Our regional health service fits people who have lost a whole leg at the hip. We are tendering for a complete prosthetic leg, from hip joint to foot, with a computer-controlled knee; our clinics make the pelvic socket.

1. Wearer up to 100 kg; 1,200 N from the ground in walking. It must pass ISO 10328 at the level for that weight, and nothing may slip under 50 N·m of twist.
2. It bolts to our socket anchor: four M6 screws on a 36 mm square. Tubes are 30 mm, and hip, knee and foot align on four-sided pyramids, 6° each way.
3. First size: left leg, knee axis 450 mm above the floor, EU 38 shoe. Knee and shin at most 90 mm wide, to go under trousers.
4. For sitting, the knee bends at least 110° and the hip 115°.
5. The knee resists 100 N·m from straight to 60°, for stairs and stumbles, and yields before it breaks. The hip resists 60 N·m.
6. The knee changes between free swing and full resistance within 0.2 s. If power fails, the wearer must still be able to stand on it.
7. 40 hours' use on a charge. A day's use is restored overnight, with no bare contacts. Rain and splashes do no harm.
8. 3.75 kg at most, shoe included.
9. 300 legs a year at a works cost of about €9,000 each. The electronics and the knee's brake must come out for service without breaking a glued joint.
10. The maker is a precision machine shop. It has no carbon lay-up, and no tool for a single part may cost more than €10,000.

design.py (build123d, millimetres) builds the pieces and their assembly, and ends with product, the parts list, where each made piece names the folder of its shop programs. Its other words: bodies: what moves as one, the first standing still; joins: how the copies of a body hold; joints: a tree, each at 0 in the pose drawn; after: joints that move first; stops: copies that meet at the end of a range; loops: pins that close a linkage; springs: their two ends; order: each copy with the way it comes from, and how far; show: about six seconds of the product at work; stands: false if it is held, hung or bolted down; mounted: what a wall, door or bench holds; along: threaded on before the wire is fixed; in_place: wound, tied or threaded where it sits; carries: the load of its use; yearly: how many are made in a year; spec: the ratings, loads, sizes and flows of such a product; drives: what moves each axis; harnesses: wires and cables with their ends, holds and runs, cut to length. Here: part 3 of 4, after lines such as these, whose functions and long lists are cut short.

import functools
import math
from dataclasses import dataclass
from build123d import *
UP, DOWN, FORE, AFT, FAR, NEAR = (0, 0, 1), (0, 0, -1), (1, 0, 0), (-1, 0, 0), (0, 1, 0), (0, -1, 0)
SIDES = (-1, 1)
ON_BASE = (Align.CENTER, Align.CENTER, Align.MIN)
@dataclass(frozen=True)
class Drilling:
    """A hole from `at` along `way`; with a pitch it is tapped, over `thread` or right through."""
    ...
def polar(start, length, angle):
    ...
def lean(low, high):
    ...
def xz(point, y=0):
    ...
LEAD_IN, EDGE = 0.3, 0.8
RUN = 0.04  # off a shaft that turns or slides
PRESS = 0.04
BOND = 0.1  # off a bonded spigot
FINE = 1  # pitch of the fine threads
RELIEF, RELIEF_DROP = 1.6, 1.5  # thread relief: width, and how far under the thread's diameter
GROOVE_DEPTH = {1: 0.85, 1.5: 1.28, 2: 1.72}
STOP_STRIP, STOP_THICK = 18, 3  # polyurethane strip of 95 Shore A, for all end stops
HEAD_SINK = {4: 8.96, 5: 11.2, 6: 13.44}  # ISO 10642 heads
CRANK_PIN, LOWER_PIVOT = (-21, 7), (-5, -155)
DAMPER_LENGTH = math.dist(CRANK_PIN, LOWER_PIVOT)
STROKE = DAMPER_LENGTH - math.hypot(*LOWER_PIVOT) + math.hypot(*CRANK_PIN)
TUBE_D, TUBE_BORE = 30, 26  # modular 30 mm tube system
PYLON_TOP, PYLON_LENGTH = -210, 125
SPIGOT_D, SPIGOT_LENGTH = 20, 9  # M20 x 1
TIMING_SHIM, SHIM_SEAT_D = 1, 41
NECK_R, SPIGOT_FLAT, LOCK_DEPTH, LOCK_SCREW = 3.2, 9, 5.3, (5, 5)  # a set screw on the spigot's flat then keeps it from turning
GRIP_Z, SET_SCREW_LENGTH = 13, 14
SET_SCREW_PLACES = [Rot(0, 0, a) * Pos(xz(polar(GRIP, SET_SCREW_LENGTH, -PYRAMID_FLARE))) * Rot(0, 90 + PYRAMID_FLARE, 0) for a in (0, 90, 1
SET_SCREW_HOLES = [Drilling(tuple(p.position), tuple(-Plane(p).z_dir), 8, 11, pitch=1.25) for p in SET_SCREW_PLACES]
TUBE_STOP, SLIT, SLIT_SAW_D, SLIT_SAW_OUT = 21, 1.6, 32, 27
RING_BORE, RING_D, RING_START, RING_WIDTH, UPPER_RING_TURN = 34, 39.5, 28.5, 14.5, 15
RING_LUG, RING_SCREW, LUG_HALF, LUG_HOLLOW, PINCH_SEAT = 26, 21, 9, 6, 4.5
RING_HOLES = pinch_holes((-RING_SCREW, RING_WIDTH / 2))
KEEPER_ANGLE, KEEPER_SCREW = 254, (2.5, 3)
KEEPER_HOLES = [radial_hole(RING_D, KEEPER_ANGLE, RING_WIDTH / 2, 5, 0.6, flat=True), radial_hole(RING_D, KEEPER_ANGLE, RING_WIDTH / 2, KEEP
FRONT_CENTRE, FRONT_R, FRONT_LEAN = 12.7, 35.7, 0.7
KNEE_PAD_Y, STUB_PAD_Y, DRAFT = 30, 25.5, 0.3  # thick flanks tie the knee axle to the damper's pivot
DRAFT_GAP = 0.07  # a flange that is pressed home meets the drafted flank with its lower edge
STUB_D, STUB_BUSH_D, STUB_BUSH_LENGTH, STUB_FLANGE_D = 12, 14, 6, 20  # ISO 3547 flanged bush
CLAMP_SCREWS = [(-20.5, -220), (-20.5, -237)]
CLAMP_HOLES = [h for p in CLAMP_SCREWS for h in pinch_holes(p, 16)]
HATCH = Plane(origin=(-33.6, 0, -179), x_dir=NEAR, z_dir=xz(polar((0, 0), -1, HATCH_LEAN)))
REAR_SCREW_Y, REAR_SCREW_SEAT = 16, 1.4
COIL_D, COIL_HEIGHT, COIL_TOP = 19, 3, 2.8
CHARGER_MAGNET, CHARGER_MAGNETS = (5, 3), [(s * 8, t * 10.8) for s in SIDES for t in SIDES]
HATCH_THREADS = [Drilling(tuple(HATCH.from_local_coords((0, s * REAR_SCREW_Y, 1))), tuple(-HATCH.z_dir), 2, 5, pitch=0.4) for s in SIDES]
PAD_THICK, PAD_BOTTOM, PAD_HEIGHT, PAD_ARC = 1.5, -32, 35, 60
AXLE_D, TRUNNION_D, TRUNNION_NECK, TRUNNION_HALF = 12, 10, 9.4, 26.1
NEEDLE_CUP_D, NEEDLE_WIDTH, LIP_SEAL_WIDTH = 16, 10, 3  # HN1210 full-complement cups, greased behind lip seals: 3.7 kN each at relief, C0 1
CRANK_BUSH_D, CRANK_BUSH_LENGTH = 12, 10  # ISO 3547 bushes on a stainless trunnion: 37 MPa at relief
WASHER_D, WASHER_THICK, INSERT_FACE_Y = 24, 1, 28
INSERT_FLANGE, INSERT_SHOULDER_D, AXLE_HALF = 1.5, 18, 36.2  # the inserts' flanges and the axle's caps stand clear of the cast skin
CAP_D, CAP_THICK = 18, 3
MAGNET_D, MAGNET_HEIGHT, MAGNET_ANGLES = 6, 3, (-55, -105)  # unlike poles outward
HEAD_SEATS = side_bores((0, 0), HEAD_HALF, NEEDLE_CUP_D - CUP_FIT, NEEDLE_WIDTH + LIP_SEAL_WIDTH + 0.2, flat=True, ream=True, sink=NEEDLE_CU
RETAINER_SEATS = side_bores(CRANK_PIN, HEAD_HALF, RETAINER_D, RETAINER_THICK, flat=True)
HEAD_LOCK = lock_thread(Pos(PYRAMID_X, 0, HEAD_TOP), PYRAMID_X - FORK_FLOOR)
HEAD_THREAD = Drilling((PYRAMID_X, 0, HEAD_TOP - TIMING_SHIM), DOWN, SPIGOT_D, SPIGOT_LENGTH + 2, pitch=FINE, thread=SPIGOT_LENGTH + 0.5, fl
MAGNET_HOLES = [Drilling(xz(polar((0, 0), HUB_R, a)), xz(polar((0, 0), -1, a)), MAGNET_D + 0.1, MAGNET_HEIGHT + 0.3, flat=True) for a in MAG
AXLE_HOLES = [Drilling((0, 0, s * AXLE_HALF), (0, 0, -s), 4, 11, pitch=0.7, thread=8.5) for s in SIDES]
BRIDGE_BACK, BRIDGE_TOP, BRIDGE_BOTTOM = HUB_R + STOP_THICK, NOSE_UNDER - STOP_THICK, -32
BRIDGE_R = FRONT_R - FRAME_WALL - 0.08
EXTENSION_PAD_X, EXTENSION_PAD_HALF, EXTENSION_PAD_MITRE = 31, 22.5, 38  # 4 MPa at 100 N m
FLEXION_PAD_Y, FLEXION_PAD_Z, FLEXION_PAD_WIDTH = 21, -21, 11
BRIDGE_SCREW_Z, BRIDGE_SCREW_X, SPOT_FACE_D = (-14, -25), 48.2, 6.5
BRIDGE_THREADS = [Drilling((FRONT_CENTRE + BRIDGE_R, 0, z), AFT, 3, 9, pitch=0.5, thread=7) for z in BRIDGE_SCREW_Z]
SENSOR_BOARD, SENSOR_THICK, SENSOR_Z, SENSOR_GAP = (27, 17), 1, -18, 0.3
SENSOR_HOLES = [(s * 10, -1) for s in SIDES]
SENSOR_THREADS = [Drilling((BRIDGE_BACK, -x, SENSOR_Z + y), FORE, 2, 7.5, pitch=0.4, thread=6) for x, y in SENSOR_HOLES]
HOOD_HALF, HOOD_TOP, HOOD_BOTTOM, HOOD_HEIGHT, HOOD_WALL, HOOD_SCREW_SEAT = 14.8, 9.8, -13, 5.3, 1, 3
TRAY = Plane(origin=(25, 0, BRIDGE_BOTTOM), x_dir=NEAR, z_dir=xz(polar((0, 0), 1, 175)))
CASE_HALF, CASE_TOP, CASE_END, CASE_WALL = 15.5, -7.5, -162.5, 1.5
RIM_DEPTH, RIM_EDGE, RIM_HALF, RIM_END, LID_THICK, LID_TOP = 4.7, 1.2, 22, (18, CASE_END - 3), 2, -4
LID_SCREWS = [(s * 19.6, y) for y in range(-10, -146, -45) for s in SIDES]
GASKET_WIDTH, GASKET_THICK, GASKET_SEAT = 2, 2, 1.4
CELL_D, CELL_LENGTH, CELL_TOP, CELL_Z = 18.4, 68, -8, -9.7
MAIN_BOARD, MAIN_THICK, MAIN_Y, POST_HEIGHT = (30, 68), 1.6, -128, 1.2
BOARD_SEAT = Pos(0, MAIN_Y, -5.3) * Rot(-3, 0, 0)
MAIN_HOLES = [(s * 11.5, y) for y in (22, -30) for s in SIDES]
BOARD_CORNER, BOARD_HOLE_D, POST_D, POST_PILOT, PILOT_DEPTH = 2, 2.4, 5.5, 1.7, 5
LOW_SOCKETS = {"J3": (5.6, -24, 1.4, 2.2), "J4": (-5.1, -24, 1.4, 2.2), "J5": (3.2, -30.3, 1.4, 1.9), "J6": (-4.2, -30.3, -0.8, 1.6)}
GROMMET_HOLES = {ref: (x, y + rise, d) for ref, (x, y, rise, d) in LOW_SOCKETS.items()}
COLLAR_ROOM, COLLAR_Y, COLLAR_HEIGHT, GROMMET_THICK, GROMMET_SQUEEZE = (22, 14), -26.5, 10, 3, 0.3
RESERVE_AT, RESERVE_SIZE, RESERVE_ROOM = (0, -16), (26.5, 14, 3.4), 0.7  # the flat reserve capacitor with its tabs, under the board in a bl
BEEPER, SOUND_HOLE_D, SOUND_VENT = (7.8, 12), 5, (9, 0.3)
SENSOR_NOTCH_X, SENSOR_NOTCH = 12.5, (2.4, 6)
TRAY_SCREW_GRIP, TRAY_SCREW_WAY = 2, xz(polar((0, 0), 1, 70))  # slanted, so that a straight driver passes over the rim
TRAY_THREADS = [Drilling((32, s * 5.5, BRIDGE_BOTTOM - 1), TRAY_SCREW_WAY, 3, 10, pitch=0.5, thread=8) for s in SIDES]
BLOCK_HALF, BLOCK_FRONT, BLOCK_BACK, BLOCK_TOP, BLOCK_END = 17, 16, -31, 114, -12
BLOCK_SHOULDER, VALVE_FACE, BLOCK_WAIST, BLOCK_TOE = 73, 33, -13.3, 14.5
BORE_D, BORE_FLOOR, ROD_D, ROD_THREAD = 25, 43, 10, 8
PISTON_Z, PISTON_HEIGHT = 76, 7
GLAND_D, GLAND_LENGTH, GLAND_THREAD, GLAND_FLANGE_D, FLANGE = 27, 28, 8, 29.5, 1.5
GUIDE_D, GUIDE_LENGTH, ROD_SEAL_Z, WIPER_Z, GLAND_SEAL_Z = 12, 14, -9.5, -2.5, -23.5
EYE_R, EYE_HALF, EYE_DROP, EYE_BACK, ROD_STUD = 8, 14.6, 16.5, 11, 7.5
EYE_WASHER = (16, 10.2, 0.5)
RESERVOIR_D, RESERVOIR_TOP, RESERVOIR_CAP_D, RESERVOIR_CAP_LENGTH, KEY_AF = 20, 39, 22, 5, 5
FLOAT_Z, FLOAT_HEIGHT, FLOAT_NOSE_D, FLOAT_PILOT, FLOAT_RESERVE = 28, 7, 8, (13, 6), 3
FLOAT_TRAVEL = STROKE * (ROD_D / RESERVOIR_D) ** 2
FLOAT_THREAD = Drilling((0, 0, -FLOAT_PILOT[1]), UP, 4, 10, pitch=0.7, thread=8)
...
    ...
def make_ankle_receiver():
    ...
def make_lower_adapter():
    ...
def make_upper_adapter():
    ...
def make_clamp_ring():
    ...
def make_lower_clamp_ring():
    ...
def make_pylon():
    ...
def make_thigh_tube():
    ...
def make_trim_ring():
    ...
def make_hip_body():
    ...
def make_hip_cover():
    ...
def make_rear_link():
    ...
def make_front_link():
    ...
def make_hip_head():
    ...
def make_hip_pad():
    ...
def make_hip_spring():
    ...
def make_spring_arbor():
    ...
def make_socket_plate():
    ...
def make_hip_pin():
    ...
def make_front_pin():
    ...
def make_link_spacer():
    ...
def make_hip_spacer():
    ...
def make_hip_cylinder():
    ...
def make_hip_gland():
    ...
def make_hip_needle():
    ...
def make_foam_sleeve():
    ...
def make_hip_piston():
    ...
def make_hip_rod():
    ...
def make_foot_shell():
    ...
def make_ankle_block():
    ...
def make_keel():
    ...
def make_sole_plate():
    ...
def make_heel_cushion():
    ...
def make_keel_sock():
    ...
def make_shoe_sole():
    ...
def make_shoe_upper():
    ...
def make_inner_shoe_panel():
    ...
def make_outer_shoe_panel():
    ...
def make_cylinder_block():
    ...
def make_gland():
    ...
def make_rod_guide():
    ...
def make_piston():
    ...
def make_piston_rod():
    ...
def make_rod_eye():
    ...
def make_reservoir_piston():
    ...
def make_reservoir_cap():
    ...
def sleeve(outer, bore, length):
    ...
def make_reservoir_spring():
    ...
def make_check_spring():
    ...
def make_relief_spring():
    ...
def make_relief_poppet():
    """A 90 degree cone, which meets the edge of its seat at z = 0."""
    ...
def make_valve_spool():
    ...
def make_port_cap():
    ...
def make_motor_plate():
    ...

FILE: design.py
# ---- Stop bridge and electronics
def bridge_outline():
    half = math.sqrt(BRIDGE_R**2 - (BRIDGE_BACK - FRONT_CENTRE) ** 2)
    ends = (BRIDGE_BACK, -half), (BRIDGE_BACK, half)
    return Face(Wire([Edge.make_three_point_arc(ends[0], (FRONT_CENTRE + BRIDGE_R, 0), ends[1]), Edge.make_line(ends[1], ends[0])]))


def make_stop_bridge():
    with BuildPart() as bridge:
        extrude(Pos(0, 0, BRIDGE_BOTTOM) * bridge_outline(), BRIDGE_TOP - BRIDGE_BOTTOM, dir=UP)
        chamfer(rims(bridge, Axis.Z), LEAD_IN)
        drill(*BRIDGE_THREADS, *SENSOR_THREADS, *TRAY_THREADS)
    return bridge.part


def make_extension_pad():
    spread = STOP_STRIP / 2 * math.tan(math.radians(EXTENSION_PAD_MITRE))
    with BuildPart() as pad:
        extrude(rounded([(t * STOP_STRIP / 2, s * (EXTENSION_PAD_HALF - t * spread)) for s in SIDES for t in (s, -s)]), STOP_THICK, dir=UP)
    return pad.part


def make_flexion_pad():
    return stop_pad(FLEXION_PAD_WIDTH)


def make_sensor_hood():
    """Keeps the rain off the angle sensor; it is open below, where the cable leaves."""
    def side(wall):
        top, height = HOOD_TOP - wall, HOOD_HEIGHT - wall
        return Plane.YZ * rounded([(HOOD_BOTTOM, -SENSOR_GAP), (top, -SENSOR_GAP), (top, height - 2.5), (top - 6, height), (HOOD_BOTTOM, height)])
    with BuildPart() as hood:
        extrude(side(0), HOOD_HALF, both=True)
        extrude(side(HOOD_WALL), HOOD_HALF - HOOD_WALL, both=True, mode=Mode.SUBTRACT)
        for p in SENSOR_HOLES:
            extrude(Pos(0, 0, SENSOR_THICK) * disc(*p, 6), HOOD_HEIGHT - SENSOR_THICK)
            drill(Drilling((*p, HOOD_HEIGHT), DOWN, 4.2, HOOD_HEIGHT - HOOD_SCREW_SEAT, flat=True), Drilling((*p, HOOD_HEIGHT), DOWN, BOARD_HOLE_D, HOOD_HEIGHT))
    return hood.part


def case_outline(wall=0):
    return oblong(-CASE_HALF - wall, CASE_END - wall, CASE_HALF + wall, CASE_TOP + wall, BOARD_CORNER + wall)


def rim_outline(top):
    side = [(RIM_HALF, top, 2), (RIM_HALF, LID_SCREWS[-1][1] - 3, 10), (*RIM_END, 4)]
    return rounded([*side, *[(-x, y, r) for x, y, r in side[::-1]]])


def make_tray():
    into_tray = TRAY.location.inverse()

    def tub(wall):
        with BuildPart() as part:
            extrude(case_outline(wall), CELL_D, dir=DOWN)
            split(bisect_by=Plane(BOARD_SEAT).offset(-POST_HEIGHT - wall))
            fillet(part.faces().sort_by(Axis.Z).filter_by(Plane(BOARD_SEAT))[0].edges(), 1 + wall)
            with BuildSketch(BOARD_SEAT * Pos(RESERVE_AT)):
                RectangleRounded(*[side + 2 * (RESERVE_ROOM + wall) for side in RESERVE_SIZE[:2]], 1 + wall)
            extrude(amount=-RESERVE_SIZE[2] - RESERVE_ROOM - wall)
            with Locations((0, CELL_TOP - CELL_LENGTH / 2, CELL_Z)):
                Cylinder(CELL_D / 2 + 0.1 + wall, CELL_LENGTH + 0.6 + 2 * wall, rotation=(90, 0, 0))
            split(bisect_by=Plane.XY, keep=Keep.BOTTOM)
        return part.part

    outside, room = tub(CASE_WALL), tub(0)
    with BuildPart() as rim:
        extrude(rim_outline(5), RIM_DEPTH, dir=DOWN)
        chamfer(rims(rim, Axis.Z, [0]), RIM_EDGE)
    with BuildPart() as tray:
        add(outside)
        add(rim.part)
        extrude(oblong(-CASE_HALF, CASE_TOP, CASE_HALF, 5), 12, dir=DOWN)  # hangs under the bridge
        split(bisect_by=Plane(into_tray * Pos(0, 0, BRIDGE_BOTTOM)), keep=Keep.BOTTOM)
        add(room, mode=Mode.SUBTRACT)
        extrude(case_outline(GASKET_WIDTH), GASKET_SEAT, dir=DOWN, mode=Mode.SUBTRACT)
        with Locations((SENSOR_NOTCH_X, 0, 0)):
            Box(SENSOR_NOTCH[0], 2 * (1 - CASE_TOP), 2 * SENSOR_NOTCH[1], mode=Mode.SUBTRACT)
        for p in MAIN_HOLES:
            extrude(BOARD_SEAT * disc(*p, POST_D), -PILOT_DEPTH - 0.8)
            extrude(BOARD_SEAT * disc(*p, POST_PILOT), -PILOT_DEPTH, mode=Mode.SUBTRACT)
        with Locations(*LID_SCREWS):
            Hole(POST_PILOT / 2)
        for h in TRAY_THREADS:
            seat = into_tray * aim(h.at, h.way) * Pos(0, 0, -TRAY_SCREW_GRIP)
            extrude(seat * disc(0, 0, 3.4), 6, mode=Mode.SUBTRACT)
            extrude(seat * disc(0, 0, 6), -7, mode=Mode.SUBTRACT)
    return tray.part


def gasket_outline():
    return Face(case_outline(GASKET_WIDTH).outer_wire(), [case_outline().outer_wire()])


def make_lid_gasket():
    with BuildPart() as gasket:
        extrude(gasket_outline(), GASKET_THICK, dir=UP)
    return gasket.part


def collar_outline(wall=0):
    x, y = (side / 2 + wall for side in COLLAR_ROOM)
    return oblong(-x, COLLAR_Y - y, x, COLLAR_Y + y, BOARD_CORNER + wall)


def make_lid():
    with BuildPart() as lid:
        extrude(rim_outline(LID_TOP), LID_THICK, dir=UP)
        extrude(Pos(0, MAIN_Y) * collar_outline(CASE_WALL), COLLAR_HEIGHT, dir=UP)
        extrude(Pos(0, MAIN_Y) * collar_outline(), COLLAR_HEIGHT, dir=UP, mode=Mode.SUBTRACT)
        with Locations(*LID_SCREWS):
            Hole(BOARD_HOLE_D / 2)
        with Locations(Pos(0, MAIN_Y) * Pos(BEEPER)):
            Hole(SOUND_HOLE_D / 2)
    return lid.part


def grommet_outline():
    """Each bundle is laid through a slit into its hole; the collar squeezes the slits shut."""
    with BuildSketch() as outline:
        add(collar_outline(GROMMET_SQUEEZE))
        for x, y, d in GROMMET_HOLES.values():
            with Locations((x, y)):
                Circle(d / 2, mode=Mode.SUBTRACT)
                Rectangle(0.2, COLLAR_ROOM[1] / 2, align=(Align.CENTER, Align.MIN if y > COLLAR_Y else Align.MAX), mode=Mode.SUBTRACT)
    return outline.face()


def make_grommet():
    outline = grommet_outline()
    with BuildPart() as grommet:
        extrude(outline, GROMMET_THICK, dir=UP)
    return grommet.part


def bare_board(size, thickness, holes):
    with BuildPart() as board:
        with BuildSketch():
            RectangleRounded(*size, BOARD_CORNER)
            with Locations(*holes):
                Circle(BOARD_HOLE_D / 2, mode=Mode.SUBTRACT)
        extrude(amount=thickness)
    return board.part


def make_main_board():
    return bare_board(MAIN_BOARD, MAIN_THICK, MAIN_HOLES)


def make_sensor_board():
    return bare_board(SENSOR_BOARD, SENSOR_THICK, SENSOR_HOLES)


# ---- Bought parts
def make_valve_motor():
    with BuildPart() as motor:
        revolve(stepped(-MOTOR_LENGTH, [(MOTOR_D, 0)]), Axis.Z)
        Cylinder(MOTOR_BOSS_D / 2, 0.7, align=ON_BASE)
        drill(Drilling((0, 0, 0.7), DOWN, SHAFT_D + RUN, 5.7, flat=True), *MOTOR_THREADS)
    return motor.part


def make_motor_shaft():
    with BuildPart() as shaft:
        revolve(stepped(-5, [(SHAFT_D, SHAFT_LENGTH)], lead=0.2), Axis.Z)
        extrude(Pos(0, 0, 1.5) * oblong(-SHAFT_D, SHAFT_FLAT - SHAFT_D / 2, SHAFT_D, SHAFT_D), SHAFT_LENGTH, dir=UP, mode=Mode.SUBTRACT)
    return shaft.part


def make_load_gauge():
    with BuildPart() as gauge:
        revolve(stepped(-GAUGE_LENGTH, [(TUBE_BORE - BOND, 0)], [(GAUGE_BORE, 0)], lead=0.5), Axis.Z)
    return gauge.part


def o_ring(groove_root, sealed, cord):
    """An O-ring on the diameter that it takes between its groove and the sealed face."""
    low, high = sorted((groove_root / 2, sealed / 2))
    with BuildPart() as ring:
        Torus((low + high) / 2, cord / 2)
    return ring.part


def bore_seal(bore, cord):
    return o_ring(bore - 2 * GROOVE_DEPTH[cord], bore, cord)


def rod_seal(rod, cord):
    return o_ring(rod - RUN + 2 * GROOVE_DEPTH[cord], rod - RUN, cord)


def flanged_bush(bore, d, length, flange_d):
    with BuildPart() as bush:
        revolve(stepped(-length, [(d, 0), (flange_d, BUSH_FLANGE)], [(bore, BUSH_FLANGE)], lead=0.2), Axis.Z)
    return bush.part


def make_hip_bush():
    return flanged_bush(BUSH_BORE, BUSH_D + PRESS, BUSH_LENGTH, BUSH_FLANGE_D)


def make_stub_bush():
    return flanged_bush(STUB_D + 0.03, STUB_BUSH_D + PRESS, STUB_BUSH_LENGTH, STUB_FLANGE_D)


def make_disc_spring():
    """As fitted, with its rim up."""
    outer, bore, thick = DISC_SPRING
    half = DISC_FITTED / 2
    with BuildPart() as spring:
        revolve(half_section([(bore / 2, -half), (outer / 2, half - thick), (outer / 2, half), (bore / 2, thick - half)]), Axis.Z)
    return spring.part


def make_cup_plug():
    with BuildPart() as plug:
        revolve(stepped(0, [(CUP_PLUG_D + 2 * PRESS, CUP_PLUG_HEIGHT)]), Axis.Z)
        drill(Drilling((0, 0, CUP_PLUG_HEIGHT), DOWN, CUP_PLUG_D - 2 * CUP_PLUG_WALL, CUP_PLUG_HEIGHT - CUP_PLUG_WALL, flat=True))
    return plug.part


def make_check_ball():
    with BuildPart() as ball:
        Sphere(BALL_D / 2)
    return ball.part


def screw(d, length, head, key, top):
    tip = min(0.12 * d, 0.6)
    with BuildPart() as part:
        revolve(half_section([(0, -length), (d / 2 - tip, -length), (d / 2, tip - length), *head, (0, top)]), Axis.Z)
        key_socket(key, top, 0.42 * d)
    return part.part


def cap_screw(d, length):
    head, key = {1.6: (3, 1.5), 2: (3.8, 1.5), 2.5: (4.5, 2), 3: (5.5, 2.5), 5: (8.5, 4), 6: (10, 5)}[d]
    return screw(d, length, [(d / 2, 0), (head / 2, 0), (head / 2, 0.9 * d), (head / 2 - 0.08 * d, d)], key, d)


def button_screw(d, length):
    head, key = {2.5: (4.7, 1.5), 3: (5.7, 2), 6: (10.5, 4)}[d]
    return screw(d, length, [(d / 2, 0), (head / 2, 0), (head / 2, 0.1 * d), (0.45 * d, 0.55 * d, head / 2)], key, 0.55 * d)


def countersunk_screw(d, length):
    return screw(d, length, [(d / 2, (d - HEAD_SINK[d]) / 2), (HEAD_SINK[d] / 2, 0)], {4: 2.5, 5: 3, 6: 4}[d], 0)


def nut(d, af, height):
    with BuildPart() as part:
        extrude(hexagon(af), height, dir=UP)
        Hole(d / 2)
    return part.part


def set_screw(d, length):
    return screw(d, length, [(d / 2, 0)], d / 2, 0)


def tapping_screw(length, d=2.2):
    with BuildPart() as part:
        revolve(half_section([(0, -length), (0.2, -length), (d / 2, 0.8 * d - length), (d / 2, 0), (2.1, 0), (2.1, 1.05), (1.4, 1.83), (0, 1.83)]), Axis.Z)
        with Locations(*[Pos(0, 0, 1.83) * Rot(0, 0, a) for a in (0, 90)]):
            Box(d, 0.5, 2, mode=Mode.SUBTRACT)
    return part.part


def link_place(low, angle, side, y):
    """A hip link from its lower pin, its inner face y from the middle."""
    return HIP * Plane(origin=xz(low, side * y), x_dir=xz(polar((0, 0), 1, angle)), z_dir=(0, side, 0)).location


FLIP = Rot(180, 0, 0)
RINGS = [place * Pos(0, 0, RING_START) for place in (LOWER_SLEEVE, UPPER_SLEEVE * Rot(0, 0, UPPER_RING_TURN))]
PYRAMID_SEATS = [ANKLE * ANKLE_PYRAMID, KNEE_SEAT, HIP_SEAT]
GLAND, HIP_GLAND = DAMPER * Pos(0, 0, BLOCK_TOP), HIP_DAMPER * Pos(0, 0, HIP_TUBE_TOP)
SOCKET = HIP_HEAD * Pos(SOCKET_X, 0, PLATFORM_Z)
REAR = SHIN * HATCH.location
HIP_PINS = [REAR_LOW, REAR_HIGH, HIP_DAMPER_LOW]
HIP_SPRING = HIP * Pos(xz(REAR_HIGH)) * Rot(0, 90 - REAR_LINK_ANGLE, 0)
FRONT_LINKS = link_place(FRONT_LOW, FRONT_LINK_ANGLE, 1, 0)
NEEDLES = [HIP_DAMPER * aim((0, LANE_Y, z), AFT) for z in NEEDLE_Z]
HIP_PISTON = HIP_DAMPER * Pos(0, 0, HIP_PISTON_Z)
HIP_CHECK = HIP_DAMPER * floor_of(HIP_CHECK_HOLES[0])
POPPET = DAMPER * aim(RELIEF_SEAT.at, AFT)
PORTS = [DAMPER * on_side((VALVE_X, CHECK_Z), s, BLOCK_HALF) for s in SIDES]
RELIEF_PORT = DAMPER * aim((BLOCK_BACK, 0, RELIEF_Z), AFT)

if __name__ == "__main__":
    pyramid, bush, spool, grub = make_pyramid(), make_hip_bush(), make_valve_spool(), set_screw(8, SET_SCREW_LENGTH)
    end_screw, pinch_screw = countersunk_screw(4, 10), cap_screw(5, 12)
    assembly = Compound(children=[
        SOCKET * make_socket_plate(),  # Socket plate-1
        *[HIP_HEAD * floor_of(h) * FLIP * cap_screw(6, 20) for h in HIP_HEAD_HOLES[2:]],  # Socket screw
        HIP_HEAD * make_hip_head(),  # Hip head-1
        HIP_SPRING * make_hip_spring(),  # Hip spring-1
        HIP * on_side(REAR_HIGH, 1, 0) * make_spring_arbor(),  # Spring arbor-1
        HIP * make_hip_body(),  # Hip body-1
        *[HIP_HEAD * Pos(HIP_PAD_X, s * (HIP_SLOT + HIP_CHEEK) / 2, HEEL_Z - STOP_THICK) * make_hip_pad() for s in SIDES],  # Hip pad
        HIP * make_hip_cover(),  # Hip cover-1
        *[HIP * HIP_FACE.location * Pos(*p, COVER_SCREW_SEAT) * cap_screw(3, 8) for p in COVER_SCREWS],  # Cover screw
        *[link_place(REAR_LOW, REAR_LINK_ANGLE, s, HIP_HALF - LINK_THICK) * make_rear_link() for s in SIDES],  # Rear link
        *[FRONT_LINKS * Pos(0, 0, s * FRONT_LINK_Y - FRONT_LINK_THICK / 2) * make_front_link() for s in SIDES],  # Front link
        FRONT_LINKS * Pos(0, 0, FRONT_LINK_THICK / 2 - FRONT_LINK_Y) * make_link_spacer(),  # Link spacer-1
        *[HIP * on_side(p, 1, 0) * make_hip_pin() for p in HIP_PINS],  # Hip pin
        *[HIP * on_side(p, s, HIP_HALF) * end_screw for p in HIP_PINS[:2] for s in SIDES],  # Link screw
        HIP * on_side(HIP_DAMPER_LOW, -1, HIP_HALF) * end_screw,  # Pin screw-1
        *[FRONT_LINKS * Pos(x, 0, 0) * make_front_pin() for x in (0, FRONT_LINK)],  # Front pin
        *[FRONT_LINKS * aim((x, PIN_FLAT + LINK_GRUB[1], s * FRONT_LINK_Y), FAR) * set_screw(*LINK_GRUB) for s in SIDES for x in (0, FRONT_LINK)],  # Front pin screw
        *[HIP * on_side(p, s, HIP_CHEEK) * bush for p in HIP_PINS[:2] for s in SIDES],  # Hip bush
        *[HIP * on_side(p, s, HIP_SLOT) * FLIP * bush for p in (FRONT_LOW, FRONT_HIGH) for s in SIDES],  # Hip bush
        *[HIP * on_side(HIP_DAMPER_LOW, s, HIP_FLAT_Y) * bush for s in SIDES],  # Hip bush
        *[HIP * on_side(HIP_DAMPER_LOW, s, HIP_SLOT - SPACER_LENGTH - 0.1) * make_hip_spacer() for s in SIDES],  # Hip spacer
        HIP_DAMPER * make_hip_cylinder(),  # Hip cylinder-1
        HIP_GLAND * make_hip_gland(),  # Hip gland-1
        HIP_GLAND * Pos(0, 0, HIP_GLAND_SEAL_Z) * bore_seal(HIP_BORE_D, 1.5),  # Hip gland seal-1
        HIP_DAMPER * floor_of(FOAM_BORES[0]) * make_foam_sleeve(),  # Foam sleeve-1
        HIP_DAMPER * floor_of(FOAM_BORES[1]) * make_cup_plug(),  # Cup plug-1
        *[HIP_DAMPER * floor_of(h) * sleeve(PLUG_D, 0, PLUG_LENGTH) for h in HIP_PLUG_SEATS],  # Hip gallery plug
        HIP_CHECK * sleeve(BALL_PLUG[0], 0, BALL_PLUG[1]),  # Check plug-1
        HIP_GLAND * Pos(0, 0, HIP_ROD_SEAL_Z) * rod_seal(ROD_D, 2),  # Hip rod seal-1
        HIP_DAMPER * make_hip_rod(),  # Hip rod-1
        HIP_PISTON * make_hip_piston(),  # Hip piston-1
        HIP_DAMPER * Pos(0, 0, HIP_SHOULDER - STOP_SHIM[2]) * sleeve(*STOP_SHIM),  # Stop shim-1
        *[HIP_PISTON * Pos(0, 0, z) * sleeve(*VALVE_SHIM) for z in (HIP_PISTON_HEIGHT, -VALVE_SHIM[2])],  # Valve shim
        *[HIP_PISTON * Pos(0, 0, -VALVE_SHIM[2] - (k + 0.5) * DISC_FITTED) * Rot(180 * k, 0, 0) * make_disc_spring() for k in range(DISC_COUNT)],  # Disc spring
        HIP_DAMPER * Pos(0, 0, RELIEF_NUT_Z) * nut(*RELIEF_NUT),  # Hip relief nut-1
        *[place * make_hip_needle() for place in NEEDLES],  # Hip needle
        *[place * Pos(0, 0, NEEDLE_SEAL) * bore_seal(NEEDLE_HEAD[0], 1) for place in NEEDLES],  # Needle seal
        HIP * on_side(FRONT_HIGH, 1, -5) * sleeve(BUSH_D + PRESS, BUSH_BORE, 10),  # Eye bush-1
        *[seat * pyramid for seat in PYRAMID_SEATS],  # Pyramid
        *[seat * Pos(0, 0, -TIMING_SHIM) * make_timing_shim() for seat in PYRAMID_SEATS],  # Timing shim
        *[seat * aim((-SPIGOT_FLAT - LOCK_SCREW[1], 0, -LOCK_DEPTH), AFT) * set_screw(*LOCK_SCREW) for seat in PYRAMID_SEATS],  # Lock screw
        *[seat * place * grub for seat in PYRAMID_SEATS for place in SET_SCREW_PLACES],  # Alignment screw
        HIP_SEAT * make_upper_adapter(),  # Upper adapter-1
        KNEE_SEAT * make_lower_adapter(),  # Lower adapter-1
        LOWER_SLEEVE * Pos(0, 0, TUBE_STOP) * make_thigh_tube(),  # Thigh tube-1
        RINGS[0] * make_lower_clamp_ring(),  # Lower clamp ring-1
        RINGS[0] * floor_of(KEEPER_HOLES[0]) * button_screw(*KEEPER_SCREW),  # Keeper screw-1
        RINGS[1] * make_clamp_ring(),  # Clamp ring-1
        *[place * floor_of(RING_HOLES[0]) * pinch_screw for place in RINGS],  # Pinch screw
        SHIN * make_knee_head(),  # Knee head-1
        *[SHIN * floor_of(h) * sleeve(NEEDLE_CUP_D, AXLE_D, NEEDLE_WIDTH) for h in HEAD_SEATS],  # Knee bearing
        *[SHIN * floor_of(h) * Pos(0, 0, NEEDLE_WIDTH) * sleeve(NEEDLE_CUP_D, AXLE_D, LIP_SEAL_WIDTH) for h in HEAD_SEATS],  # Knee seal
        *[SHIN * floor_of(h) * FLIP * sleeve(CRANK_BUSH_D + PRESS, TRUNNION_D + 0.03, CRANK_BUSH_LENGTH) for h in RETAINER_SEATS],  # Damper bearing
        *[SHIN * floor_of(h) * sleeve(MAGNET_D, 0, MAGNET_HEIGHT) for h in MAGNET_HOLES],  # Angle magnet
        SHIN * make_shin_frame(),  # Shin frame-1
        SHIN * on_side((0, 0), 1, 0) * make_knee_axle(),  # Knee axle-1
        *[SHIN * on_side((0, 0), s, 0) * make_knee_insert() for s in SIDES],  # Knee insert
        *[SHIN * on_side((0, 0), s, INSERT_FACE_Y - WASHER_THICK) * make_thrust_washer() for s in SIDES],  # Thrust washer

        *[SHIN * on_side((0, 0), s, AXLE_HALF) * make_axle_cap() for s in SIDES],  # Axle cap
        *[SHIN * on_side((0, 0), s, AXLE_HALF + CAP_THICK) * end_screw for s in SIDES],  # Axle screw
        *[SHIN * on_side(LOWER_PIVOT, s, STUB_PAD_Y - DRAFT_GAP) * FLIP * make_stub_bush() for s in SIDES],  # Stub bush
        *[SHIN * on_side(LOWER_PIVOT, s, 0) * make_stub_axle() for s in SIDES],  # Stub axle
        *[SHIN * on_side(LOWER_PIVOT, s, STUB_END_Y) * make_pivot_cap() for s in SIDES],  # Pivot cap
        SHIN * make_stop_bridge(),  # Stop bridge-1
        SHIN * Pos(EXTENSION_PAD_X, 0, BRIDGE_TOP) * make_extension_pad(),  # Extension pad-1
        *[SHIN * Pos(BRIDGE_BACK, s * FLEXION_PAD_Y, FLEXION_PAD_Z) * Rot(0, -90, 0) * make_flexion_pad() for s in SIDES],  # Flexion pad
        *[SHIN * aim((BRIDGE_SCREW_X, 0, z), FORE) * button_screw(3, 8) for z in BRIDGE_SCREW_Z],  # Bridge screw
        SHIN * Pos(FRONT_CENTRE, 0, PAD_BOTTOM) * Rot(0, FRONT_LEAN, 0) * make_kneeling_pad(),  # Kneeling pad-1
        CASE * make_tray(),  # Tray-1
        *[SHIN * aim(h.at, h.way) * FLIP * Pos(0, 0, TRAY_SCREW_GRIP) * cap_screw(3, 8) for h in TRAY_THREADS],  # Tray screw
        CASE * Pos(0, 0, -GASKET_SEAT) * make_lid_gasket(),  # Lid gasket-1
        CASE * make_lid(),  # Lid-1
        *[CASE * Pos(*p, LID_THICK) * tapping_screw(6.5) for p in LID_SCREWS],  # Lid screw
        CASE * Pos(0, MAIN_Y) * Pos(*BEEPER, LID_THICK) * sleeve(SOUND_VENT[0], 0, SOUND_VENT[1]),  # Sound vent-1
        GROMMET * make_grommet(),  # Grommet-1
        CASE * aim((0, CELL_TOP, CELL_Z), NEAR) * sleeve(CELL_D, 0, CELL_LENGTH),  # Battery-1
        MAIN * make_main_board(),  # Main board-1
        *[MAIN * Pos(*p, MAIN_THICK) * tapping_screw(6) for p in MAIN_HOLES],  # Board screw
        SENSOR * make_sensor_board(),  # Sensor board-1
        *[SENSOR * Pos(*p, -SENSOR_GAP) * sleeve(5, 2.2, SENSOR_GAP) for p in SENSOR_HOLES],  # Sensor washer
        SENSOR * make_sensor_hood(),  # Sensor hood-1
        *[SENSOR * Pos(*p, HOOD_SCREW_SEAT) * cap_screw(2, 8) for p in SENSOR_HOLES],  # Sensor screw
        REAR * make_rear_cover(),  # Rear cover-1
        REAR * Pos(0, 0, COIL_TOP - COIL_HEIGHT) * sleeve(COIL_D, 0, COIL_HEIGHT),  # Charging receiver-1
        *[REAR * Pos(*p, COIL_TOP) * FLIP * sleeve(CHARGER_MAGNET[0], 0, CHARGER_MAGNET[1]) for p in CHARGER_MAGNETS],  # Charger magnet
        *[REAR * Pos(0, s * REAR_SCREW_Y, REAR_SCREW_SEAT) * cap_screw(2, 5) for s in SIDES],  # Rear cover screw
        DAMPER * make_cylinder_block(),  # Cylinder block-1
        *[DAMPER * floor_of(h) * sleeve(PLUG_D, 0, PLUG_LENGTH) for h in PLUG_SEATS],  # Gallery plug
        *[DAMPER * on_side((VALVE_X, CROSSOVER_Z), s, BLOCK_HALF) * make_port_cap() for s in SIDES],  # Port cap
        *[DAMPER * on_side((VALVE_X, CHECK_Z), s, CHECK_SEAT_Y + BALL_OFF) * make_check_ball() for s in SIDES],  # Check ball
        HIP_DAMPER * Pos(LANE_X, LANE_Y, HIP_SEAT_Z - BALL_OFF) * make_check_ball(),  # Check ball-3
        *[place * FLIP * Pos(0, 0, PLUG_REACH) * make_check_spring() for place in PORTS],  # Check spring
        HIP_CHECK * FLIP * make_check_spring(),  # Check spring-3
        POPPET * make_relief_poppet(),  # Relief poppet-1
        POPPET * Pos(0, 0, POPPET_COLLAR[1]) * make_relief_spring(),  # Relief spring-1
        RELIEF_PORT * Pos(0, 0, RELIEF_SCREW[1] - PLUG_REACH) * set_screw(*RELIEF_SCREW),  # Relief screw-1
        RELIEF_PORT * nut(*SEAL_NUT),  # Sealing nut-1
        *[place * sleeve(*BONDED_SEAL) for place in PORTS],  # Bonded washer
        *[place * Pos(0, 0, BONDED_SEAL[2]) * button_screw(*PORT_PLUG) for place in PORTS],  # Port plug
        *[place * spool for place in SPOOLS],  # Valve spool
        *[place * Rot(0, 0, STOP_PIN_ANGLE) * aim((STOP_PIN_REACH, 0, STOP_PIN_Z), AFT) * sleeve(STOP_PIN[0], 0, STOP_PIN[1]) for place in SPOOLS],  # Stop pin
        *[place * Pos(0, 0, SPOOL_SEAL_Z) * bore_seal(SPOOL_D, 1) for place in VALVES],  # Spool seal
        *[place * Pos(0, 0, SPOOL_FOOT - THRUST_HEIGHT) * sleeve(THRUST_D, THRUST_BORE, THRUST_HEIGHT) for place in VALVES],  # Spool bearing
        DAMPER * Pos(0, 0, VALVE_FACE) * make_motor_plate(),  # Motor plate-1
        *[place * Pos(0, 0, -PLATE_THICK) * make_valve_motor() for place in VALVES],  # Valve motor
        *[place * Pos(0, 0, -PLATE_THICK) * make_motor_shaft() for place in SPOOLS],  # Motor shaft
        *[DAMPER * Pos(*p, VALVE_FACE - MOTOR_SCREW_SUNK) * cap_screw(1.6, 3) for p in MOTOR_SCREWS],  # Motor screw
        *[DAMPER * Pos(*p, VALVE_FACE - PLATE_THICK) * FLIP * cap_screw(2.5, 18) for p in PLATE_SCREWS],  # Plate screw
        DAMPER * Pos(0, 0, FLOAT_Z) * make_reservoir_piston(),  # Reservoir piston-1
        DAMPER * Pos(0, 0, FLOAT_Z + FLOAT_HEIGHT / 2) * bore_seal(RESERVOIR_D, 2),  # Reservoir seal-1
        DAMPER * Pos(0, 0, BLOCK_END + RESERVOIR_CAP_LENGTH) * make_reservoir_spring(),  # Reservoir spring-1
        DAMPER * Pos(0, 0, BLOCK_END) * make_reservoir_cap(),  # Reservoir cap-1
        GLAND * make_gland(),  # Gland-1
        GLAND * Pos(0, 0, -GLAND_LENGTH) * make_rod_guide(),  # Rod guide-1
        GLAND * Pos(0, 0, GLAND_SEAL_Z) * bore_seal(BORE_D, 2),  # Bore seal-1
        GLAND * Pos(0, 0, ROD_SEAL_Z) * rod_seal(ROD_D, 2),  # Rod seal-1
        GLAND * Pos(0, 0, WIPER_Z) * rod_seal(ROD_D, 1.5),  # Wiper ring-1
        DAMPER * make_piston_rod(),  # Piston rod-1
        DAMPER * Pos(0, 0, PISTON_Z) * make_piston(),  # Piston-1
        DAMPER * Pos(0, 0, PISTON_Z + PISTON_HEIGHT / 2) * bore_seal(BORE_D, 2),  # Bore seal-2
        DAMPER * Pos(0, 0, DAMPER_LENGTH) * make_rod_eye(),  # Rod eye-1
        *[SHIN * on_side(CRANK_PIN, s, EYE_HALF) * sleeve(*EYE_WASHER) for s in SIDES],  # Eye washer
        SHIN * on_side(CRANK_PIN, 1, 0) * make_trunnion(),  # Trunnion-1
        *[SHIN * on_side(CRANK_PIN, s, TRUNNION_HALF) * make_pivot_cap() for s in SIDES],  # Pivot cap
        DAMPER * aim((-TRUNNION_NECK / 2 - 6, 0, DAMPER_LENGTH), AFT) * set_screw(4, 6),  # Trunnion screw-1
        *[SHIN * on_side(p, -1, PINCH_SEAT) * cap_screw(5, 14) for p in CLAMP_SCREWS],  # Clamp screw
        SHIN * Pos(0, 0, PYLON_TOP - PYLON_LENGTH) * make_pylon(),  # Pylon-1
        SHIN * Pos(0, 0, GAUGE_TOP) * make_load_gauge(),  # Load gauge-1
        ANKLE * Pos(0, 0, RECEIVER_SHOULDER) * make_trim_ring(),  # Trim ring-1
        ANKLE * make_ankle_receiver(),  # Ankle receiver-1
        ANKLE * make_ankle_block(),  # Ankle block-1
        Pos() * make_keel(),  # Keel-1
        *[aim(h.at, -Vector(h.way)) * countersunk_screw(6, 16) for h in KEEL_HOLES],  # Keel bolt
        Pos() * make_sole_plate(),  # Sole plate-1
        *[Pos(h.at) * FLIP * countersunk_screw(5, 14) for h in TOE_HOLES],  # Toe bolt
        *[Pos(*p, SOLE_TOP + KEEL_TIP) * nut(5, 8, 4.7) for p in TOE_BOLTS],  # Toe nut
        Pos(CUSHION_X, 0, SOLE_TOP) * make_heel_cushion(),  # Heel cushion-1
        Pos() * make_foot_shell(),  # Foot shell-1
        ANKLE * make_keel_sock(),  # Keel sock-1
        Pos() * make_shoe_sole(),  # Shoe sole-1
        Pos() * make_shoe_upper(),  # Shoe upper-1
        Pos() * make_inner_shoe_panel(),  # Inner shoe panel-1
        Pos() * make_outer_shoe_panel(),  # Outer shoe panel-1
    ])


def spot(place, x=0, y=0, z=0):
    return [round(v, 3) for v in (place * Pos(x, y, z)).position]


def toward(place, way):
    return [round(v, 5) for v in (place * Pos(way)).position - place.position]


def tapped(*holes):
    return [{"male": False, "d": h.d, "pitch": h.pitch, "from": list(h.at), "to": list(Vector(h.at) + Vector(h.way) * (h.thread or h.depth))} for h in holes if h.pitch]


def threaded(d, start, end, pitch=FINE):
    return [{"male": True, "d": d, "pitch": pitch, "from": [0, 0, start], "to": [0, 0, end]}]


def copies(name, *numbers):
    return [f"{name}-{n}" for n in numbers or (1, 2)]


def put(names, place=SHIN, way=UP, travel=40):
    return {"put": [names] if isinstance(names, str) else names, "from": toward(place, way), "travel": travel}


def from_sides(name, first=1, travel=30, inside=False):
    return [put(f"{name}-{first + k}", SHIN, (0, -s if inside else s, 0), travel) for k, s in enumerate(SIDES)]


def group(name, first, *steps):
    return {"group": name, "steps": [{"put": [first]}, *steps]}


def align(k):
    return [put(f"Alignment screw-{4 * k + n + 1}", PYRAMID_SEATS[k] * place, UP, 15) for n, place in enumerate(SET_SCREW_PLACES)]


def lock(k):
    return [*[put(f"{part}-{k + 1}", PYRAMID_SEATS[k]) for part in ("Timing shim", "Pyramid")], put(f"Lock screw-{k + 1}", PYRAMID_SEATS[k], AFT)]


def hinge(name, on, moves, place, point=(0, 0), axis=FAR, **more):
    return {"name": name, "type": "hinge", "on": on, "moves": moves, "at": spot(place, *xz(point)), "axis": toward(place, axis), **more}


def slide(name, on, moves, place, z, travel, back=0, **more):
    return {"name": name, "type": "slide", "on": on, "moves": moves, "at": spot(place, 0, 0, z), "axis": toward(place, DOWN), "range": [-back, round(travel, 2)], **more}


def pose(hip, knee, flexion_valve, extension_valve, seconds):
    pin = polar((0, 0), math.hypot(*CRANK_PIN), 90 - lean((0, 0), CRANK_PIN) + knee)
    displaced = (DAMPER_LENGTH - math.dist(pin, LOWER_PIVOT)) * FLOAT_TRAVEL / STROKE
    return {"move": {"hip": hip, "knee": knee, "reservoir": abs(round(displaced, 2)), "flexion valve": flexion_valve, "extension valve": extension_valve}, "seconds": seconds}


def leads(name, unit, place, socket, way, wire, cores):
    """The leads of a bought unit, which leave it at `place` along z and end in a keyed plug on the main board."""
    end = {"on": unit, "by": "lead", "at": spot(place), "out": toward(place, UP), "row": toward(place, FAR), "pitch": 1}
    return to_board(name, end, socket, way, wire, cores)


def to_board(name, end, socket, way, wire, cores):
    """A harness that is plugged in on the bench; the grommet grips it where it leaves the case."""
    holds = {"grommet": {"by": "Grommet-1", "at": spot(GROMMET, *GROMMET_HOLES[socket][:2], GROMMET_THICK / 2), "along": toward(GROMMET, DOWN), "after": "Grommet-1"}} if socket in LOW_SOCKETS else {}
    return {"name": name, "after": "Lid screw-8" if holds else "Battery-1", "ends": {"unit": end, "board": {"board": "Main board-1", "ref": socket}}, "holds": holds,
            "runs": [["unit", *way, "board"]], "wires": wires("unit", "board", wire, cores)}


def wires(first, second, wire, cores):
    return [[net, f"{first}.{k}", f"{second}.{k}", f"{wire} {colour}", amps] for k, (net, colour, amps) in enumerate(cores, 1)]


def wound(copy, first, second, place, form):
    """A spring of wire, from the tip of one leg to the tip of the other."""
    start, *_, end = wire_places(*form)
    return {"copy": copy, "from": [first, spot(place * start)], "to": [second, spot(place * end)]}


def motor_cores(valve):
    return [(f"{valve}+", "red", 0.35), (f"{valve}-", "white", 0.35), ("+3V3_ENC", "blue", 0.01), (f"{valve}_A", "yellow", 0.001), (f"{valve}_B", "green", 0.001), ("GND", "black", 0.01)]


GAUGE_CORES = [("+3V3", "red", 0.004), ("GAUGE+", "green", 0.001), ("GAUGE-", "white", 0.001), ("GND", "black", 0.004)]
GAUGE_JOINT = spot(SHIN, 0, 0, -236)  # a sealed plug pair, joined under the clamp and then pushed into the pylon
CHARGER_CORES = [("+5V", "red", 0.5), ("GND", "black", 0.5)]
CHARGER_JOINT = spot(SHIN, -22, 0, -193)  # a plug pair, joined outside the window, sealed in lined shrink sleeve and pushed in
ALLOY, SOFT_ALLOY, TITANIUM, BRONZE = "aluminium 7075-T6", "aluminium 6061-T6", "titanium grade 2", "phosphor bronze"
STAINLESS, HARD_STAINLESS, TOUGH_STEEL, RACE_STEEL = "stainless steel 303", "stainless steel 420", "alloy steel 42CrMo4", "bearing steel 100Cr6"
CARBON, BLACK, GREY = "#39363c paint", "#232228 aluminium", "#6a6a70 aluminium"  # the last two are dyed anodising
MADE = {
    "Socket plate": (ALLOY, "aluminium", tapped(*SOCKET_HOLES)),
    "Hip head": (ALLOY, "aluminium", tapped(*HIP_HEAD_HOLES)),
    "Hip body": (ALLOY, "aluminium", tapped(HIP_THREAD, HIP_LOCK, *HIP_COVER_THREADS)),
    "Hip spring": ("spring steel", "zinc steel", []),
    "Spring arbor": ("acetal (POM)", "black plastic", []),
    "Hip pad": ("TPU", "black plastic", []),
    "Hip cover": ("resin", "#2e2729 plastic", []),
    "Rear link": (ALLOY, "aluminium", []),
    "Front link": (ALLOY, "aluminium", tapped(*LINK_GRUB_HOLES)),
    "Hip pin": (TOUGH_STEEL, "blackened steel", tapped(*PIN_HOLES)),
    "Front pin": (HARD_STAINLESS, "stainless steel", []),
    "Link spacer": ("acetal (POM)", "black plastic", []),
    "Hip spacer": ("acetal (POM)", "black plastic", []),
    "Hip cylinder": (ALLOY, GREY, tapped(*HIP_TUBE_BORES, *NEEDLE_HOLES)),
    "Hip needle": (STAINLESS, "stainless steel", threaded(*NEEDLE_THREAD, NEEDLE_PITCH)),
    "Foam sleeve": ("foam", "grey foam", []),  # closed cells
    "Hip gland": (BRONZE, "bronze", threaded(HIP_GLAND_D, -HIP_GLAND_THREAD, -RELIEF)),
    "Hip rod": (TOUGH_STEEL, "chrome", threaded(ROD_THREAD, HIP_STUD_END, HIP_NECK[0])),
    "Hip piston": (BRONZE, "bronze", tapped(HIP_PISTON_THREAD)),
    "Pyramid": (TOUGH_STEEL, "nickel", threaded(SPIGOT_D, -SPIGOT_LENGTH, -RELIEF)),
    "Timing shim": (HARD_STAINLESS, "stainless steel", []),
    "Upper adapter": ("titanium grade 5", "titanium", tapped(*SET_SCREW_HOLES)),
    "Lower adapter": ("titanium grade 5", "titanium", tapped(*SET_SCREW_HOLES)),
    "Thigh tube": (ALLOY, "aluminium", []),
    "Clamp ring": (ALLOY, BLACK, tapped(*RING_HOLES)),
    "Lower clamp ring": (ALLOY, BLACK, tapped(*RING_HOLES, *KEEPER_HOLES)),
    "Knee head": (ALLOY, "aluminium", tapped(HEAD_THREAD, HEAD_LOCK)),
    "Shin frame": ("aluminium A356", CARBON, tapped(*CLAMP_HOLES, *HATCH_THREADS)),
    "Knee axle": (RACE_STEEL, "nickel", tapped(*AXLE_HOLES)),
    "Knee insert": (TITANIUM, "titanium", []),
    "Thrust washer": ("PTFE", "white plastic", []),
    "Axle cap": (ALLOY, BLACK, []),
    "Stub axle": (TOUGH_STEEL, "nickel", threaded(STUB_THREAD, STUB_TIP_Y, STUB_SHOULDER_Y - RELIEF)),
    "Pivot cap": ("ABS", "#7b7a7c plastic", []),
    "Stop bridge": (SOFT_ALLOY, BLACK, tapped(*BRIDGE_THREADS, *SENSOR_THREADS, *TRAY_THREADS)),
    "Extension pad": ("TPU", "black plastic", []),
    "Flexion pad": ("TPU", "black plastic", []),
    "Kneeling pad": ("rubber EPDM", "#4c4b50 plastic", []),
    "Tray": ("ASA", "black plastic", []),
    "Lid": ("ASA", "black plastic", []),
    "Lid gasket": ("foam", "black foam", []),  # closed cells
    "Grommet": ("silicone", "black rubber", []),
    "Sensor hood": ("resin", "black plastic", []),
    "Main board": ("FR4", "green", []),
    "Sensor board": ("FR4", "green", []),
    "Rear cover": ("resin", "#55525a plastic", []),
    "Cylinder block": (ALLOY, GREY, tapped(*MAIN_BORES, *BLOCK_HOLES)),
    "Port cap": (ALLOY, GREY, []),
    "Check spring": ("stainless steel 304", "stainless steel", []),
    "Relief spring": ("stainless steel 304", "stainless steel", []),
    "Relief poppet": (STAINLESS, "stainless steel", []),
    "Valve spool": (STAINLESS, "stainless steel", []),
    "Motor plate": (ALLOY, "aluminium", []),
    "Reservoir piston": ("acetal (POM)", "white plastic", tapped(FLOAT_THREAD)),
    "Reservoir spring": ("spring steel", "zinc steel", []),
    "Reservoir cap": (ALLOY, BLACK, threaded(RESERVOIR_CAP_D, RELIEF, RESERVOIR_CAP_LENGTH)),
    "Gland": (ALLOY, GREY, threaded(GLAND_D, -GLAND_THREAD, -RELIEF)),
    "Rod guide": (BRONZE, "bronze", []),
    "Piston rod": (TOUGH_STEEL, "chrome", threaded(ROD_THREAD, PISTON_Z, PISTON_Z + PISTON_HEIGHT - RELIEF) + threaded(ROD_THREAD, ROD_TOP + RELIEF, ROD_TOP + ROD_STUD)),
    "Piston": (BRONZE, "bronze", tapped(PISTON_THREAD)),
    "Rod eye": (ALLOY, BLACK, tapped(*EYE_HOLES)),
    "Trunnion": (HARD_STAINLESS, "stainless steel", []),
    "Pylon": (ALLOY, "#c9c4b8 aluminium", []),
    "Trim ring": (ALLOY, BLACK, []),
    "Ankle receiver": (TOUGH_STEEL, "nickel", tapped(*SET_SCREW_HOLES)),
    "Ankle block": (ALLOY, BLACK, tapped(*ANKLE_HOLES, ANKLE_LOCK)),
    "Heel cushion": ("foam", "grey foam", []),  # cellular polyurethane of 0.55 g/cm3 and 5 MPa: heel strike squeezes it 7 mm
    "Foot shell": ("silicone", "#e6e4f4 plastic", []),
}
VALVE_MOTOR = "coreless gear motor 12 x 34, 3.6 V 0.35 A, planetary 64:1, closed, with encoder and potted leads"
TRAINER = "leather trainer, left, EU 38"
BOUGHT = {
    "Socket screw": "ISO4762 M6x20", "Keel bolt": "ISO10642 M6x16", "Toe bolt": "ISO10642 M5x14", "Toe nut": "ISO4032 M5", "Lock screw": "ISO4026 M5x5",
    "Cover screw": "ISO4762 M3x8", "Tray screw": "ISO4762 M3x8", "Sensor screw": "ISO4762 M2x8", "Rear cover screw": "ISO4762 M2x5",
    "Motor screw": "ISO4762 M1.6x3", "Plate screw": "ISO4762 M2.5x18", "Port plug": "ISO7380 M6x6", "Stop pin": "ISO2338 2x8",
    "Trunnion screw": "ISO4026 M4x6", "Board screw": "TAPPING 2.2x6", "Lid screw": "TAPPING 2.2x6.5", "Sensor washer": "NYLON M2",
    "Front pin screw": "ISO4026 M4x4", "Relief screw": "ISO4026 M6x10", "Hip relief nut": "ISO4035 M8x1",
    "Check ball": "BALL 4", "Angle magnet": "MAGNET 6x3", "Charger magnet": "MAGNET 5x3",
}
SEALS = {"Hip gland seal": "19x1.5", "Needle seal": "3x1", "Hip rod seal": "9.5x2", "Spool seal": "4x1", "Reservoir seal": "16x2", "Bore seal": "21x2", "Rod seal": "9.5x2",
         "Wiper ring": "9.5x1.5"}

product = {
    "name": "Prosthetic leg with four-bar hip and microprocessor knee",
    "yearly": 300,
    "pieces": {
        **{name: {"folder": name.lower().replace(" ", "_"), "material": material, "finish": finish, "threads": threads} for name, (material, finish, threads) in MADE.items()},
        **{name: {"bought": part} for name, part in BOUGHT.items()},
        **{name: {"bought": f"ORING {size}", "material": "rubber NBR"} for name, size in SEALS.items()},
        **{name: {"bought": "ISO10642 M4x10", "finish": "blackened steel"} for name in ("Link screw", "Axle screw")},
        "Pin screw": {"bought": "ISO10642 M4x10", "finish": "stainless steel"},
        "Alignment screw": {"bought": "ISO4026 M8x14", "finish": "zinc steel"},
        "Pinch screw": {"bought": "ISO4762 M5x12", "finish": "zinc steel"},
        "Clamp screw": {"bought": "ISO4762 M5x14", "finish": "zinc steel"},
        "Bridge screw": {"bought": "ISO7380 M3x8", "finish": "blackened steel"},
        "Keeper screw": {"bought": "ISO7380 M2.5x3", "finish": "zinc steel"},
        "Knee bearing": {"bought": "HN1210 full-complement drawn cup needle bearing 12x16x10", "material": "steel", "finish": "steel", "grams": 5.3},
        "Knee seal": {"bought": "G12x16x3 lip seal for drawn cups, nitrile on a steel ring", "material": "rubber NBR", "finish": "black rubber", "grams": 0.6},
        "Damper bearing": {"bought": "PTFE-lined wrapped bronze bush 10x12x10, 250 MPa", "material": BRONZE, "finish": "bronze", "grams": 2.7},
        "Hip bush": {"bought": "PTFE-lined wrapped flanged bush 8x10x7.5, 250 MPa", "material": "steel", "finish": "bronze", "grams": 2.3},
        "Stub bush": {"bought": "PTFE-lined wrapped flanged bush 12x14x7, 250 MPa", "material": "steel", "finish": "bronze", "grams": 3.2},
        "Eye bush": {"bought": "PTFE-lined wrapped bush 8x10x10", "material": "steel", "finish": "bronze", "grams": 2},
        **{name: {"bought": "expander sealing plug 4 x 4, 350 bar", "material": "stainless steel", "finish": "stainless steel", "grams": 0.35} for name in ("Gallery plug", "Hip gallery plug")},
        "Check plug": {"bought": "expander sealing plug 6 x 6, 350 bar", "material": "stainless steel", "finish": "stainless steel", "grams": 1.2},
        "Cup plug": {"bought": "cup plug 14 to DIN 443", "material": "steel", "finish": "zinc steel", "grams": 2},
        "Sealing nut": {"bought": "sealing lock nut M6, 10 across flats x 5, with a polyamide ring", "material": "steel", "finish": "zinc steel", "grams": 2.2,
                        "threads": tapped(Drilling((0, 0, 0), UP, SEAL_NUT[0], SEAL_NUT[2], pitch=1))},
        "Spool bearing": {"bought": "F3-8M ball thrust bearing 3x8x3.5", "material": "steel", "finish": "steel", "grams": 0.9},
        "Bonded washer": {"bought": "bonded sealing washer M6, 6.7x10x1, steel with a nitrile lip", "material": "steel", "finish": "zinc steel", "grams": 0.3},
        "Valve shim": {"bought": "shim ring 11x17x0.5 to DIN 988", "material": "steel", "finish": "steel", "grams": 0.52},
        "Stop shim": {"bought": "shim ring 8x14x1 to DIN 988", "material": "steel", "finish": "steel", "grams": 0.81},
        "Disc spring": {"bought": "disc spring C16 to DIN 2093, 16x8.2x0.4", "material": "spring steel", "finish": "blackened steel", "grams": 0.47},
        "Eye washer": {"bought": "PTFE washer 10.2x16x0.5", "material": "PTFE", "finish": "white plastic", "grams": 0.1},
        "Valve motor": {"bought": VALVE_MOTOR, "material": "steel", "finish": "steel", "grams": 19, "threads": tapped(*MOTOR_THREADS)},
        "Motor shaft": {"bought": VALVE_MOTOR, "material": "steel", "finish": "steel", "grams": 0.6},
        "Sound vent": {"bought": "self-adhesive acoustic vent 9 x 0.3, water-repellent mesh", "material": "fabric", "finish": "black plastic", "grams": 0.02},
        "Battery": {"bought": "18650 lithium-ion pack 3.6 V 3300 mAh with protection, thermistor and leads", "finish": "blue plastic", "grams": 48},
        "Charging receiver": {"bought": "inductive charging receiver coil module 5 V 0.5 A with leads", "finish": "copper", "grams": 3},
        "Load gauge": {"bought": "potted strain gauge load ring, full bridge 1000 ohm, with leads", "material": "aluminium", "finish": "aluminium", "grams": 11},
        "Keel": {"bought": "carbon-epoxy keel spring of a prosthetic foot, size 24, for 100 kg", "material": "carbon fibre", "finish": "black plastic", "grams": 75},

        "Sole plate": {"bought": "carbon-epoxy sole spring of a prosthetic foot, size 24, for 100 kg", "material": "carbon fibre", "finish": "black plastic", "grams": 90},
        "Keel sock": {"bought": "polyethylene fibre keel sock", "material": "fabric", "finish": "#17171c plastic", "grams": 10},
        "Shoe sole": {"bought": TRAINER, "material": "rubber", "finish": "#ececf2 plastic", "grams": 220},
        "Shoe upper": {"bought": TRAINER, "material": "leather", "finish": "#f6f6fa plastic", "grams": 120},
        **{name: {"bought": TRAINER, "material": "leather", "finish": "black plastic", "grams": 3} for name in ("Inner shoe panel", "Outer shoe panel")},
    },
    "bodies": {
        "pelvis": ["Socket plate-1", *copies("Socket screw"), "Hip head-1", *copies("Hip bush", 3, 4, 7, 8)],
        "rear links": [*copies("Rear link"), *copies("Hip pin"), *copies("Link screw", 1, 2, 3, 4), "Hip spring-1", "Spring arbor-1"],
        "front links": [*copies("Front link"), *copies("Front pin"), *copies("Front pin screw", 1, 2, 3, 4), "Link spacer-1"],
        "hip cylinder": ["Hip cylinder-1", "Foam sleeve-1", "Cup plug-1", *copies("Hip gallery plug", 1, 2, 3, 4), "Check ball-3", "Check spring-3", "Check plug-1",
                         *copies("Hip needle"), *copies("Needle seal"), "Hip gland-1", "Hip gland seal-1", "Hip rod seal-1", *copies("Hip bush", 9, 10)],
        "hip rod": ["Hip rod-1", "Hip piston-1", "Stop shim-1", *copies("Valve shim"), *copies("Disc spring", 1, 2, 3), "Hip relief nut-1", "Eye bush-1"],
        "thigh": ["Hip body-1", *copies("Hip pad"), "Hip cover-1", *copies("Cover screw", 1, 2, 3, 4), *copies("Hip bush", 1, 2, 5, 6), "Hip pin-3", "Pin screw-1", *copies("Hip spacer"),
                  *copies("Pyramid", 2, 3), *copies("Timing shim", 2, 3), *copies("Lock screw", 2, 3), *copies("Alignment screw", *range(5, 13)), "Upper adapter-1", "Lower adapter-1",
                  "Thigh tube-1", "Clamp ring-1", "Lower clamp ring-1", "Keeper screw-1", *copies("Pinch screw"),
                  "Knee head-1", *copies("Knee bearing"), *copies("Knee seal"), *copies("Damper bearing"), *copies("Angle magnet")],
        "shin": ["Shin frame-1", "Knee axle-1", *copies("Knee insert"), *copies("Thrust washer"), *copies("Axle cap"), *copies("Axle screw"), *copies("Stub bush"),
                 "Stop bridge-1", "Extension pad-1", *copies("Flexion pad"), *copies("Bridge screw"), "Kneeling pad-1", "Tray-1", *copies("Tray screw"), "Battery-1",
                 "Main board-1", *copies("Board screw", 1, 2, 3, 4), "Lid gasket-1", "Lid-1", "Sound vent-1", *copies("Lid screw", *range(1, 9)), "Grommet-1",
                 "Sensor board-1", "Sensor hood-1", *copies("Sensor washer"), *copies("Sensor screw"), "Rear cover-1", "Charging receiver-1", *copies("Charger magnet", 1, 2, 3, 4),
                 *copies("Rear cover screw"), *copies("Clamp screw"), "Pylon-1", "Load gauge-1", "Trim ring-1", "Ankle receiver-1", "Pyramid-1", "Timing shim-1", "Lock screw-1",
                 *copies("Alignment screw", 1, 2, 3, 4), "Ankle block-1", "Keel-1", *copies("Keel bolt"), "Sole plate-1", *copies("Toe bolt"), *copies("Toe nut"),
                 "Heel cushion-1", "Foot shell-1", "Keel sock-1", "Shoe sole-1", "Shoe upper-1", "Inner shoe panel-1", "Outer shoe panel-1"],
        "knee cylinder": ["Cylinder block-1", *copies("Stub axle"), *copies("Pivot cap"), *copies("Gallery plug", *range(1, 6)), *copies("Check ball"), *copies("Check spring"),
                          "Relief poppet-1", "Relief spring-1", "Relief screw-1", "Sealing nut-1", *copies("Port cap"), *copies("Port plug"), *copies("Bonded washer"), *copies("Spool bearing"),
                          "Motor plate-1", *copies("Valve motor"), *copies("Motor screw", 1, 2, 3, 4), *copies("Plate screw", 1, 2, 3, 4),
                          "Reservoir spring-1", "Reservoir cap-1", "Gland-1", "Rod guide-1", "Bore seal-1", "Rod seal-1", "Wiper ring-1"],
        "knee rod": ["Piston rod-1", "Piston-1", "Bore seal-2", "Rod eye-1", *copies("Eye washer"), "Trunnion-1", "Trunnion screw-1", *copies("Pivot cap", 3, 4)],
        "reservoir piston": ["Reservoir piston-1", "Reservoir seal-1"],
        "flexion spool": ["Valve spool-1", "Spool seal-1", "Stop pin-1", "Motor shaft-1"],
        "extension spool": ["Valve spool-2", "Spool seal-2", "Stop pin-2", "Motor shaft-2"],
    },
    "joins": [
        *[[f"Hip bush-{n}", host, "press"] for host, numbers in (("Hip body-1", (1, 2, 5, 6)), ("Hip head-1", (3, 4, 7, 8)), ("Hip cylinder-1", (9, 10))) for n in numbers],
        *[[part, "Shin frame-1", "press"] for part in copies("Knee insert") + copies("Stub bush")],
        *[[part, "Knee head-1", "press"] for part in copies("Knee bearing") + copies("Knee seal") + copies("Damper bearing")],
        *[[part, "Cylinder block-1", "crimp"] for part in copies("Gallery plug", *range(1, 6))],  # a ball swages each plug's ribs outward into the wall
        *[[part, "Hip cylinder-1", "crimp"] for part in (*copies("Hip gallery plug", 1, 2, 3, 4), "Check plug-1")],
        *[[part, "Cylinder block-1", "press"] for part in copies("Port cap")],
        ["Eye bush-1", "Hip rod-1", "press"], ["Rod guide-1", "Gland-1", "press"], ["Cup plug-1", "Hip cylinder-1", "press"], ["Ankle receiver-1", "Pylon-1", "press"],
        *[[f"{part}-{n}", f"{host}-{n}", "press"] for part, host in (("Pivot cap", "Stub axle"), ("Stop pin", "Valve spool")) for n in (1, 2)],
        *[[part, "Trunnion-1", "press"] for part in copies("Pivot cap", 3, 4)],
        ["Foam sleeve-1", "Hip cylinder-1", "glue"], *[[part, "Hip body-1", "glue"] for part in copies("Hip pad")], ["Kneeling pad-1", "Shin frame-1", "glue"],
        *[[part, "Stop bridge-1", "glue"] for part in ("Extension pad-1", *copies("Flexion pad"))],
        *[[part, "Knee head-1", "glue"] for part in copies("Angle magnet")],
        ["Pin screw-1", "Hip pin-3", "glue"], *[[f"Link screw-{n}", f"Hip pin-{(n + 1) // 2}", "glue"] for n in range(1, 5)],
        *[[part, "Knee axle-1", "glue"] for part in copies("Axle screw")], ["Trunnion screw-1", "Rod eye-1", "glue"],
        *[[part, "Cylinder block-1", "glue"] for part in copies("Stub axle")],
        ["Piston-1", "Piston rod-1", "glue"], ["Rod eye-1", "Piston rod-1", "glue"], ["Hip piston-1", "Hip rod-1", "glue"], ["Hip relief nut-1", "Hip rod-1", "glue"],
        *[[f"Front pin screw-{n}", f"Front link-{(n + 1) // 2}", "glue"] for n in range(1, 5)],
        *[[f"Pyramid-{n}", host, "glue"] for n, host in enumerate(("Ankle block-1", "Knee head-1", "Hip body-1"), 1)],
        ["Battery-1", "Tray-1", "glue"], ["Lid gasket-1", "Tray-1", "glue"], ["Sound vent-1", "Lid-1", "glue"], ["Charging receiver-1", "Rear cover-1", "glue"],  # tape that peels off
        *[[part, "Rear cover-1", "glue"] for part in copies("Charger magnet", 1, 2, 3, 4)],
        ["Load gauge-1", "Pylon-1", "glue"], ["Heel cushion-1", "Keel-1", "glue"],
        ["Shin frame-1", "Pylon-1", "clamp"], ["Lower clamp ring-1", "Lower adapter-1", "clamp"], ["Clamp ring-1", "Upper adapter-1", "clamp"],
        ["Lower adapter-1", "Thigh tube-1", "clamp"], ["Upper adapter-1", "Thigh tube-1", "clamp"],
    ],
